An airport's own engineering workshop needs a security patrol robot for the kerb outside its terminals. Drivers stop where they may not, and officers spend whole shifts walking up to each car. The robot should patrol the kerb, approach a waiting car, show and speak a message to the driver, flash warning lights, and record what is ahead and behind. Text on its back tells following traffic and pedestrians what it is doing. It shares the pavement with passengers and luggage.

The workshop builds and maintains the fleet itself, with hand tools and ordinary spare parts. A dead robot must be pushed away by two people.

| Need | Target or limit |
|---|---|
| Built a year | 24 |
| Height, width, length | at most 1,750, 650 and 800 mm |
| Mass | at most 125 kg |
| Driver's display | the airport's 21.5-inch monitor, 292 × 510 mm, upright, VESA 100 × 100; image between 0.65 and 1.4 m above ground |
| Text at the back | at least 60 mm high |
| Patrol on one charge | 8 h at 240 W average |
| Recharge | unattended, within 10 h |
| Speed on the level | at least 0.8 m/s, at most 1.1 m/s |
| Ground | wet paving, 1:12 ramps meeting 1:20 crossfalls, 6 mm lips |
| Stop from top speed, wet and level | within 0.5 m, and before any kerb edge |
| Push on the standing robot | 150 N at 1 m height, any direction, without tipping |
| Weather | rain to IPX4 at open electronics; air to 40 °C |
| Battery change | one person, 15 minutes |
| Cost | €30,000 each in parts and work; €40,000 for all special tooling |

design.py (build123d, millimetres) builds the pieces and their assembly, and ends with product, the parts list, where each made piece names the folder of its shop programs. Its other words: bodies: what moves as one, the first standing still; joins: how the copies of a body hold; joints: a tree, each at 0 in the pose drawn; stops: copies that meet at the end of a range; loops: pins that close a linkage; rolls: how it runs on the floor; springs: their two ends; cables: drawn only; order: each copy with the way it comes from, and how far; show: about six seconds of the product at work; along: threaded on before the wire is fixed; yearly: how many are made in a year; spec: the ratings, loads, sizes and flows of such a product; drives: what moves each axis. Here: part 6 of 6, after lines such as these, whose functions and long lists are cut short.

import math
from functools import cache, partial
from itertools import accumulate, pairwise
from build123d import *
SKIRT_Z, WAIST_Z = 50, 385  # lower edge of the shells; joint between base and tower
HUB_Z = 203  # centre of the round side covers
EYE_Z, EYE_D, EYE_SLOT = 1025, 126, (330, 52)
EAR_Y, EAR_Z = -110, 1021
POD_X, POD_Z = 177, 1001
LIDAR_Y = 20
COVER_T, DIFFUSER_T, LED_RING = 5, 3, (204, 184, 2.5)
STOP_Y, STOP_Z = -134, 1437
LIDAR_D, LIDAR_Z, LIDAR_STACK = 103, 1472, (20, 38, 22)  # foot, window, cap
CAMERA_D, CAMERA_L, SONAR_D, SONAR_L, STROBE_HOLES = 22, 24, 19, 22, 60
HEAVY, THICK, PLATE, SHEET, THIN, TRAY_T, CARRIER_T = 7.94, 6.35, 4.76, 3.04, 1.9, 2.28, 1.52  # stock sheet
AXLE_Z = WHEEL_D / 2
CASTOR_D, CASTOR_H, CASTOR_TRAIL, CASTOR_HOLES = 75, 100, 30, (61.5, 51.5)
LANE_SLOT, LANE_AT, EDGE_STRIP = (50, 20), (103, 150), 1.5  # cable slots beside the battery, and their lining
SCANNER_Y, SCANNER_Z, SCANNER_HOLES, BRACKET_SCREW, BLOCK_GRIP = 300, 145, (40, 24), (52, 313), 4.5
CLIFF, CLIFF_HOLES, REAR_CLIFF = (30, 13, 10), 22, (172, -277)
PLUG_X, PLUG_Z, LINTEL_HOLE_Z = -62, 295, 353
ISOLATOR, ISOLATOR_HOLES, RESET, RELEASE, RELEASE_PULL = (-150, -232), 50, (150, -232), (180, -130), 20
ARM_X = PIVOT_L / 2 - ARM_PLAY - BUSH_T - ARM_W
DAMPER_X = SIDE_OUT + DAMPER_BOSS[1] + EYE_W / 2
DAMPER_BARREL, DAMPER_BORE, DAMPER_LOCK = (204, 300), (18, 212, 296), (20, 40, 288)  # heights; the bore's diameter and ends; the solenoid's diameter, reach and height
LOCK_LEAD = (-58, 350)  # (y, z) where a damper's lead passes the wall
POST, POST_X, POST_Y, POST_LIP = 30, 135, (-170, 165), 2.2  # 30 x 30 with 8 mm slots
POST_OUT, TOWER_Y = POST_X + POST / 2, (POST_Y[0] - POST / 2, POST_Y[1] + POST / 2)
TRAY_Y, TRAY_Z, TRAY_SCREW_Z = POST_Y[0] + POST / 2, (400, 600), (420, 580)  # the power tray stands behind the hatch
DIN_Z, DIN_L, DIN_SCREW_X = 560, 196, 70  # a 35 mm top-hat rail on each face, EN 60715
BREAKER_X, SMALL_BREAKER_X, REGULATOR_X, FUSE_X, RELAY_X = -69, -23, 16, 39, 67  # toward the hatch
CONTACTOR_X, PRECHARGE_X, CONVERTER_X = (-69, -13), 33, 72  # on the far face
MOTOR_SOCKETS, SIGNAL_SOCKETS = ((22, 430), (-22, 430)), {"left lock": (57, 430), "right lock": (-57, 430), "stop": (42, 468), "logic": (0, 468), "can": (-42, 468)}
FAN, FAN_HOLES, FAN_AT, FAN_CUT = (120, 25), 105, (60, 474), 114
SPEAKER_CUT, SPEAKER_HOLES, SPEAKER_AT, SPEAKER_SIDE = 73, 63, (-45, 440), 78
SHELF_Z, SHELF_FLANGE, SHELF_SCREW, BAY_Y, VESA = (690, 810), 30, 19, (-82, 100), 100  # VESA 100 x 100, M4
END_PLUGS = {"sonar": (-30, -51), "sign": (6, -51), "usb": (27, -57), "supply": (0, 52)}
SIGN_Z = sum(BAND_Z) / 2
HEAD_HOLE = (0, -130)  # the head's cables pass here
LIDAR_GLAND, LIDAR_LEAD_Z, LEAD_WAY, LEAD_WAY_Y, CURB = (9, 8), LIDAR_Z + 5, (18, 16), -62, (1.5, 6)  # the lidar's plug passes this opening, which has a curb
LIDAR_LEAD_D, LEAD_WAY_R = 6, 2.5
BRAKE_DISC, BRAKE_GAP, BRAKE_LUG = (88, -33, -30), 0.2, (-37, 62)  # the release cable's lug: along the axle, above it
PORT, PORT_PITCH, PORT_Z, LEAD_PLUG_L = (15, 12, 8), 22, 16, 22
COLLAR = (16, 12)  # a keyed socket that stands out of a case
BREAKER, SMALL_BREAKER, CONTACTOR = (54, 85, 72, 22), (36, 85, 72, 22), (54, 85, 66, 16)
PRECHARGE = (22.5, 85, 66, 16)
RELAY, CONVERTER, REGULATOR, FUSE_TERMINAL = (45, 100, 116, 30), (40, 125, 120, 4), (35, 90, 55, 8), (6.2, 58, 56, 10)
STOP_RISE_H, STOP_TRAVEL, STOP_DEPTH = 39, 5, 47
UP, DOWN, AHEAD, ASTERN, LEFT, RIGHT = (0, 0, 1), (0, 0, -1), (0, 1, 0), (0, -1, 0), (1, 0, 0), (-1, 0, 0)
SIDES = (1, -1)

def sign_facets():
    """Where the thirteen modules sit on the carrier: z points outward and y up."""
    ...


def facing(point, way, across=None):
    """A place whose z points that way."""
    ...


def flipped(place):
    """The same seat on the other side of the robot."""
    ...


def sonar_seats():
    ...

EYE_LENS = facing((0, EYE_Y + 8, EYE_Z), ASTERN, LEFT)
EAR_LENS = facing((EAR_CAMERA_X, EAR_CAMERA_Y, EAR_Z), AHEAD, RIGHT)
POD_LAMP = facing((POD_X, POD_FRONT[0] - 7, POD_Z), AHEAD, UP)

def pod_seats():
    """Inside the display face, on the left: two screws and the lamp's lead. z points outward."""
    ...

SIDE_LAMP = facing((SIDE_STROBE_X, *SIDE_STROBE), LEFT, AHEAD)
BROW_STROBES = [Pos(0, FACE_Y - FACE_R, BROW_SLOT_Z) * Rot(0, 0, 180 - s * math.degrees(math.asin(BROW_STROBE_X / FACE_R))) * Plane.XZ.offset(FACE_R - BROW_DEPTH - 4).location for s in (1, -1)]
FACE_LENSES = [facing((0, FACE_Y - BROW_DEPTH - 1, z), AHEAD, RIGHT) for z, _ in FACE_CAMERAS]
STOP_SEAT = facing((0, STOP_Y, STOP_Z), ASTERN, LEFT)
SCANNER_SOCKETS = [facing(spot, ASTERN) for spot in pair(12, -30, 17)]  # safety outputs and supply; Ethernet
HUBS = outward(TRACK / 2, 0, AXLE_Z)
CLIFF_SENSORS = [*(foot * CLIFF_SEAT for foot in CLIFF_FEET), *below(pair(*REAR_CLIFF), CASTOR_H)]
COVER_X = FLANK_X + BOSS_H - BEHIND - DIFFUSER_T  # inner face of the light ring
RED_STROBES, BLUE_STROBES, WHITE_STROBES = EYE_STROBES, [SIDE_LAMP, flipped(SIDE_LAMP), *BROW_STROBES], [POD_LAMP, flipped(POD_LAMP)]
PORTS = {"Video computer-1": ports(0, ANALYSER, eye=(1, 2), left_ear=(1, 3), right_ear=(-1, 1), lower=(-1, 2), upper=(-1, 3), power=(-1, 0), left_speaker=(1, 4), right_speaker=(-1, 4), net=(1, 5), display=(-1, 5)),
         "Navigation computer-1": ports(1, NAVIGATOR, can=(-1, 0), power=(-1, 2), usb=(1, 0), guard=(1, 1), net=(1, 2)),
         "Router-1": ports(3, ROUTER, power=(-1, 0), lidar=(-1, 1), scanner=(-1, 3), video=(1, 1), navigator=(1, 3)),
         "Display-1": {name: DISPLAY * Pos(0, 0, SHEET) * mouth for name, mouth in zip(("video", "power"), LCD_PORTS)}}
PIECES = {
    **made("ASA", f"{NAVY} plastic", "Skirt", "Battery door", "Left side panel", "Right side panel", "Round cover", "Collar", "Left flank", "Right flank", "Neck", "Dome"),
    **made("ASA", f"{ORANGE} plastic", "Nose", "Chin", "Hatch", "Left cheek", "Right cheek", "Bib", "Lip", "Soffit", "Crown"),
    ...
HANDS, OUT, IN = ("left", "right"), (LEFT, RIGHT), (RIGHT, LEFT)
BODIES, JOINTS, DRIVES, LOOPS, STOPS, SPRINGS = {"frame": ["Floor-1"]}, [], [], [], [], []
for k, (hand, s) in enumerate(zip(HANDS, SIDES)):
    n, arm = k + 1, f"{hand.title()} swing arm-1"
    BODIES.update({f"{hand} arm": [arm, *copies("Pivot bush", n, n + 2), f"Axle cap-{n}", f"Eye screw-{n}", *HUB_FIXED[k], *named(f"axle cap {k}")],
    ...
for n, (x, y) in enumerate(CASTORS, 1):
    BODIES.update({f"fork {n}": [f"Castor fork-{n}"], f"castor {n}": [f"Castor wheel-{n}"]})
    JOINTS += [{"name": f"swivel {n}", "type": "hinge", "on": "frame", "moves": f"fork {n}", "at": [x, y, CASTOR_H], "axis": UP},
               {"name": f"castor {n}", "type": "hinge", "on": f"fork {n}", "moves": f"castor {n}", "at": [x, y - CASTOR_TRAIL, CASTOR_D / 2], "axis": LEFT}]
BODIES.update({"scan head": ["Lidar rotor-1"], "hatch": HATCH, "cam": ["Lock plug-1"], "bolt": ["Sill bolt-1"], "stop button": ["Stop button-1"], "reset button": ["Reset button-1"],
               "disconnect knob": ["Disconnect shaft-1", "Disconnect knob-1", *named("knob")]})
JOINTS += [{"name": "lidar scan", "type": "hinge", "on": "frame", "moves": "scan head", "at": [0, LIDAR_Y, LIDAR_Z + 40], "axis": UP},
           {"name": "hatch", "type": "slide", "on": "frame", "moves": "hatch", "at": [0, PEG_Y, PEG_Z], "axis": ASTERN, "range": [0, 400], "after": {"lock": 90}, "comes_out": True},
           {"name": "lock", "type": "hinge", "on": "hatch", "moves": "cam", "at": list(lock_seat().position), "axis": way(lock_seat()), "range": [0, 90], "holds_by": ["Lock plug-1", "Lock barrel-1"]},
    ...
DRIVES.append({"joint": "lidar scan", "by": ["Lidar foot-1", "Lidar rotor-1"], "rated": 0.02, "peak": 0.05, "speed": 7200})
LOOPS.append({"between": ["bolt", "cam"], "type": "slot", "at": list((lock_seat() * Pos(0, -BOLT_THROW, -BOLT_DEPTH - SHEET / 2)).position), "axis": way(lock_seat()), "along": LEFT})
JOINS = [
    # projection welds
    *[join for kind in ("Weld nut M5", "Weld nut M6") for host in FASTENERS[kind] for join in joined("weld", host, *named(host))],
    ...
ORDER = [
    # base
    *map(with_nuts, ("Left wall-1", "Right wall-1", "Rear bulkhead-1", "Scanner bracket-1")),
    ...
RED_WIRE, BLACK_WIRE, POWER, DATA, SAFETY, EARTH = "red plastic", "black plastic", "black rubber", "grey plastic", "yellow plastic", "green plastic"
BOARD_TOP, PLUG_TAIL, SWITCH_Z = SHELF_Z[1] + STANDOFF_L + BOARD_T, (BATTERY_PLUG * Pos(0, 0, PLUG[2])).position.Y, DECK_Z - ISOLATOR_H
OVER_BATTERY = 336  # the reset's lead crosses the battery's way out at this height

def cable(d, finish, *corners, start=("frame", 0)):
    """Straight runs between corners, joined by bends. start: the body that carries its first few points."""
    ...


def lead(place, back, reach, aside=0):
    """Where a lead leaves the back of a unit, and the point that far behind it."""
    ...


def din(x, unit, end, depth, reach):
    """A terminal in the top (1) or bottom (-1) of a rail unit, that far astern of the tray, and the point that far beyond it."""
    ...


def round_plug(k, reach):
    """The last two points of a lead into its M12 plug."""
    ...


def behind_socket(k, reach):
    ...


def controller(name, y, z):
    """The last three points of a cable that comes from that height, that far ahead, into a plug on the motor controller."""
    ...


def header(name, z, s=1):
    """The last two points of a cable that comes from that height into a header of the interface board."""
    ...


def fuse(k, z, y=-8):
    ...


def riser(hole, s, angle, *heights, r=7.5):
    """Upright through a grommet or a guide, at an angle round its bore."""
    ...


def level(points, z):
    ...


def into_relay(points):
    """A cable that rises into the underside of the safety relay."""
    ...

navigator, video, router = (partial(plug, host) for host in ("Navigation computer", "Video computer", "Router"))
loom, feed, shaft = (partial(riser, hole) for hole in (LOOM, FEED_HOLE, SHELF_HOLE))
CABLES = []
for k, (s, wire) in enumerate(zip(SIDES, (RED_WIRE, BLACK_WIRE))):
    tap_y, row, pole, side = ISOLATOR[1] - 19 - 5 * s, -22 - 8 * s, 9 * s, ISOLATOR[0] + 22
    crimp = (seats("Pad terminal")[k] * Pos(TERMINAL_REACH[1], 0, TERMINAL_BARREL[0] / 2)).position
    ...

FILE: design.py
for k, (hand, s) in enumerate(zip(HANDS, SIDES)):
    face, pod_hole, arm = (lambda place: place) if s > 0 else flipped, pod_seats()[2], f"{hand} arm"
    ear, red, lamp, brow = lead(face(EAR_LENS), CAMERA_L, 13), lead(RED_STROBES[k], 0, 30), lead(face(SIDE_LAMP), 0, 19), lead(BROW_STROBES[k], 0, 140)
    cliff, lug = [(CLIFF_SENSORS[k] * Pos(0, -CLIFF[1] / 2 - by, CLIFF[2] / 2)).position for by in (0, 45)], (HUBS[k] * Pos(0, BRAKE_LUG[1], BRAKE_LUG[0])).position
    CABLES += [
        cable(7.5, POWER, (s * (ARM_X + 2), 0, AXLE_Z), (s * 99.5, 0, AXLE_Z), (s * 99.5, 0, 165), (s * 99.5, 50, 215), (s * 99.5, 0, 275), (s * 99.5, 0, 358), *controller(hand, -25, 358),
              start=(arm, 4)),
        cable(3, POWER, (s * DAMPER_X, -DAMPER_LOCK[1], DAMPER_LOCK[2]), *((s * DAMPER_X, LOCK_LEAD[0], z) for z in (DAMPER_LOCK[2], LOCK_LEAD[1])), *controller(f"{hand} lock", *LOCK_LEAD),
              start=(f"{hand} damper", 2)),
        cable(5, POWER, lug, *level([lug], 225), (s * RELEASE[0], RELEASE[1], 250), (s * RELEASE[0], RELEASE[1], WAIST_Z - 50), start=(arm, 2)),  # the brake's pull cable
        cable(3, SAFETY, *cliff, (s * 130, 266, 300), (s * 60, 266, 300), (s * 60, 225, 330), (s * 60, 225, 392), (88 + 3 * s, 100, 392), *into_relay([(84 + 3 * s, -168, 392)])),
        cable(3, SAFETY, *((s * REAR_CLIFF[0], REAR_CLIFF[1], z) for z in (CASTOR_H, 333)), (s * 125, -268, 333), *into_relay(feed(1, -90 + 25 * s, 333))),
        cable(3, POWER, (s * (COVER_X - LED_RING[2]), 69, HUB_Z + 69), (s * 215, 69, HUB_Z + 69), (s * 205, 4, 285), (s * 193, 4, 335), *round_plug(k, 22)),  # too short to hang on the tyre
        cable(3, POWER, *behind_socket(k, 45), *level(behind_socket(k, 45)[1:], 400), (s * 99, -22, 440), (s * 99, -22, 626), *loom(s, 80, 626, 862), (s * 150, -55, 862), *header("ring", 862, s)),
        cable(3, POWER, (s * 165, FAN_AT[0] - FAN[0] / 2, 520), *loom(s, 10, 520, 872), *header("fan", 872, s)),
        cable(3, POWER, *red, *level(red[1:], 975), (s * 125, -215, 975), (s * 125, -215, 1005), *header("red", 1005, s)),
        cable(3, POWER, *lamp, *level(lamp[1:], 1110), (s * 186, 20, 1040), (s * 186, -12, 1040), (s * 165, -20, 1080), *header("side", 1080, s)),
        cable(3, POWER, *brow, *level(brow[1:], 1090), (s * 108, 95, 1040), (s * 108, 55, 1040), (s * 100, 40, 1070), *header("brow", 1070, s)),
        cable(3, POWER, *lead(face(POD_LAMP), 0, 14), (s * 190, 208, POD_Z), *lead(face(pod_hole), -10, 31), (s * 166, 132, POD_Z + 12), (s * 105, 132, POD_Z + 12), (s * 105, 0, 955),
              (s * 105, -100, 985), *header("white", 985, s)),
        cable(3.5, DATA, *ear, (s * 172, ear[1].Y, EAR_Z), *video(f"{hand}_ear", 138, EAR_Z - 60)),
        cable(4, POWER, (s * (POST_OUT + TRAY_T - 34), *SPEAKER_AT), (s * 101, *SPEAKER_AT), (s * 101, SPEAKER_AT[0], 590), *video(f"{hand}_speaker", 130, 640)),
    ]
CABLES += [
    # low-voltage supplies
    cable(7, POWER, (ISOLATOR[0] + 22, ISOLATOR[1] - 20, 340), (-72, ISOLATOR[1] - 25, 340), *feed(-1, 180, 340, 410), *din(SMALL_BREAKER_X, SMALL_BREAKER, -1, 42, 40)[::-1]),
    cable(7, POWER, *din(SMALL_BREAKER_X - 6, SMALL_BREAKER, 1, 14, 48), *din(CONVERTER_X - 8, CONVERTER, 1, -42, 28)[::-1]),
    cable(4, POWER, *din(SMALL_BREAKER_X + 6, SMALL_BREAKER, 1, 34, 20), *din(REGULATOR_X, REGULATOR, 1, 34, 17.5)[::-1]),
    cable(3, POWER, *din(REGULATOR_X - 4, REGULATOR, -1, 34, 14), *din(FUSE_X, FUSE_TERMINAL, -1, 34, 30)[::-1]),
    cable(3, POWER, *din(FUSE_X, FUSE_TERMINAL, 1, 30, 33), *din(RELAY_X, RELAY, 1, 30, 12)[::-1]),
    cable(4, EARTH, *din(CONVERTER_X + 12, CONVERTER, 1, -16, 16), (114, TRAY_Y + 16, DIN_Z + 78.5), (114, TRAY_Y + 16, TRAY_SCREW_Z[1] + 14), (POST_X - 6, TRAY_Y + TRAY_T + 2, TRAY_SCREW_Z[1])),
    cable(8, POWER, *din(CONVERTER_X, CONVERTER, -1, -100, 32), (106, -112, 465.5), (106, -112, 570), *loom(1, -90, 610, 905), (60, -135, 905), *fuse(5, 905)[::-1]),
    cable(5, POWER, *fuse(3, 880), *header("supply", 880)),
    cable(5, POWER, *fuse(2, 875), *shaft(-1, -60, 875, 752), (-102, 50, 762), *navigator("power", 117.5, 755)),
    cable(5, POWER, *fuse(0, 885), (-105, -176, 885), *video("power", 130, 885)),
    cable(4, POWER, *fuse(1, 905), *router("power", 99, 905)),
    cable(5, POWER, *fuse(4, 920), (45, 30, 920), (45, 168, 900), (88, 168, 890), (88, 168, 835), *lead(PORTS["Display-1"]["power"], PORT[2] - LEAD_PLUG_L, -30)[::-1]),
    # stop circuit
    cable(5, SAFETY, *lead(STOP_SEAT, STOP_DEPTH, 20, 12), (12, STOP_Y + STOP_DEPTH + 20, 1260), *riser(HEAD_HOLE, 1, 0, 1190, 1080), *round_plug(3, 120)),
    cable(5, SAFETY, *behind_socket(3, 21), *loom(1, 180, 774, 654), (100, -140, 654), *din(RELAY_X + 16, RELAY, 1, 60, 44)[::-1]),
    cable(4, SAFETY, (*RESET, WAIST_Z - 34), *level([RESET, (125, -250), (100, -236)], OVER_BATTERY), *into_relay(feed(1, 0, OVER_BATTERY))),
    cable(5, SAFETY, *lead(Pos(0, SCANNER_Y, SCANNER_Z) * SCANNER_SOCKETS[0], -COLLAR[1], -26), (LANE_AT[0], 185, 162), (LANE_AT[0], 110, 162), (LANE_AT[0], 110, 345), (76, 66, 345), (76, 66, 393),
          *into_relay([(74, -168, 393)])),
    *(cable(3, SAFETY, *din(RELAY_X - 16, RELAY, 1, 12 + 8 * k, 22 + 5 * k), *din(x + 18, CONTACTOR, 1, -44, 29.5 + 5 * k)[::-1]) for k, x in enumerate(CONTACTOR_X[::-1])),
    cable(3, SAFETY, *din(RELAY_X - 8, RELAY, 1, 12, 17), *din(PRECHARGE_X + 6, PRECHARGE, 1, -44, 24.5)[::-1]),
    *(cable(4, POWER, *din(CONTACTOR_X[1] + 13, CONTACTOR, end, -32, 16), *din(PRECHARGE_X - 3, PRECHARGE, end, -32, 16)[::-1]) for end in SIDES),
    cable(4, SAFETY, *controller("stop", -60, 388)[::-1], (SIGNAL_SOCKETS["stop"][0], -120, 388), *into_relay([(RELAY_X - 9, -172, 388)])),
    cable(3, POWER, *din(FUSE_X, FUSE_TERMINAL, 1, 41, 75), *controller("logic", -60, DIN_Z + FUSE_TERMINAL[1] / 2 + 75)),
    # data
    cable(5, DATA, *controller("can", -20, 560)[::-1], *shaft(-1, 180, 640, 748), *navigator("can", 117.5, 748)),
    cable(4, DATA, *din(RELAY_X + 8, RELAY, 1, 44, 54), *shaft(1, 180, DIN_Z + RELAY[1] / 2 + 54, 736), *navigator("guard", 117.5, 736)),
    cable(4, DATA, *((-END_PLUGS["usb"][0], BAY_Y[0] - END_PLUGS["usb"][1] + by, BOARD_TOP + 8) for by in (0, 30)), (40, 18, 860), *shaft(1, 180, 860, 748), *navigator("usb", 117.5, 748)),
    cable(6, DATA, *lead(Pos(0, SCANNER_Y, SCANNER_Z) * SCANNER_SOCKETS[1], -COLLAR[1], -26), (-LANE_AT[0], 185, 162), (-LANE_AT[0], 110, 162), (-LANE_AT[0], 110, 345), (-74, 62, 345), (-74, 62, 560),
          *shaft(-1, 60, 640, 885), *router("scanner", 118, 885)),
    cable(LIDAR_LEAD_D, DATA, *lead(facing((0, LIDAR_Y - LIDAR_D / 2, LIDAR_LEAD_Z), AHEAD), LIDAR_GLAND[1], 22.5), (0, LEAD_WAY_Y, 1270), *riser(HEAD_HOLE, 1, 150, 1190, 1080), *round_plug(4, 120)),
    cable(6, DATA, *behind_socket(4, 22), *shaft(-1, 180, 773, 872), *router("lidar", 112, 872)),
    cable(5, DATA, *router("navigator", 104, 880)[::-1], *shaft(1, 60, 880, 758), *navigator("net", 117.5, 758)),
    cable(5, DATA, *router("video", 118, 864)[::-1], *shaft(1, -60, 864, 768), *video("net", 135, 768)),
    cable(6, DATA, *lead(PORTS["Display-1"]["video"], PORT[2] - LEAD_PLUG_L, -99), (-60, 10, 766), *video("display", 135, 766)),
    cable(3.5, DATA, *lead(EYE_LENS, CAMERA_L, 100), *video("eye", 130, EYE_Z - 60)),
    cable(3.5, DATA, *lead(FACE_LENSES[0], CAMERA_L, 116), (0, 125, 1040), *video("upper", 130, 990)),
    cable(3.5, DATA, *lead(FACE_LENSES[1], CAMERA_L, 28), (0, 213, 654), *video("lower", 130, 654)),
    cable(3.5, DATA, *lead(sonar_seats()[-1], SONAR_L, 20, 4), (107, -258, 270), (107, -222, 270), (100, -222, LINTEL_HOLE_Z), *round_plug(2, 31)),
    cable(3.5, DATA, *behind_socket(2, 20), *level(behind_socket(2, 20)[1:], 395), (-103, -100, 395), (-103, -70, 480), (-103, -70, 626), *loom(-1, 180, 626, 912), *header("sonar", 912)),
    *(cable(3.5, DATA, *lead(a, SONAR_L, 14, 4), *lead(b, SONAR_L, 14, -4)[::-1]) for a, b in zip(sonar_seats(), sonar_seats()[1:])),
    cable(4, DATA, *lead(sign_facets()[0], 0, 40, -5), *riser(HEAD_HOLE, 1, -100, SIGN_Z, 1060), *header("sign", 960)),
    *(cable(3, DATA, *lead(a, 0, 16, 5), *lead(b, 0, 16, -5)[::-1]) for a, b in zip(sign_facets(), sign_facets()[1:])),
]


product = {
    "name": "Kerbside patrol robot",
    "yearly": 24,
    "pieces": PIECES,
    "bodies": BODIES,
    "joins": JOINS,
    "joints": JOINTS,
    "drives": DRIVES,
    "loops": LOOPS,
    "cables": CABLES,
    "stops": STOPS,
    "springs": SPRINGS,
    "rolls": {"along": AHEAD, "wheels": [["left wheel", "Tyre-1"], ["right wheel", "Tyre-2"], *([f"castor {n}", f"Castor wheel-{n}"] for n in range(1, 5))]},
    "order": ORDER,
    "show": [{"move": {"roll": 900, "lidar scan": 1080}, "seconds": 2.2}, {"light": True, "move": {"lidar scan": 2160}, "seconds": 1.4},
             {"move": {f"swivel {n}": 180 for n in range(1, 5)}, "seconds": 0.6}, {"move": {"roll": 450, "lidar scan": 3240}, "seconds": 2}],
    "spec": {"size": [None, None, LIDAR_Z + sum(LIDAR_STACK)], "grams": 100000, "volts": 25.6, "watts": 240, "run_hours": 8, "mates": [["Display plate-1", "VESA 100"]]},
}
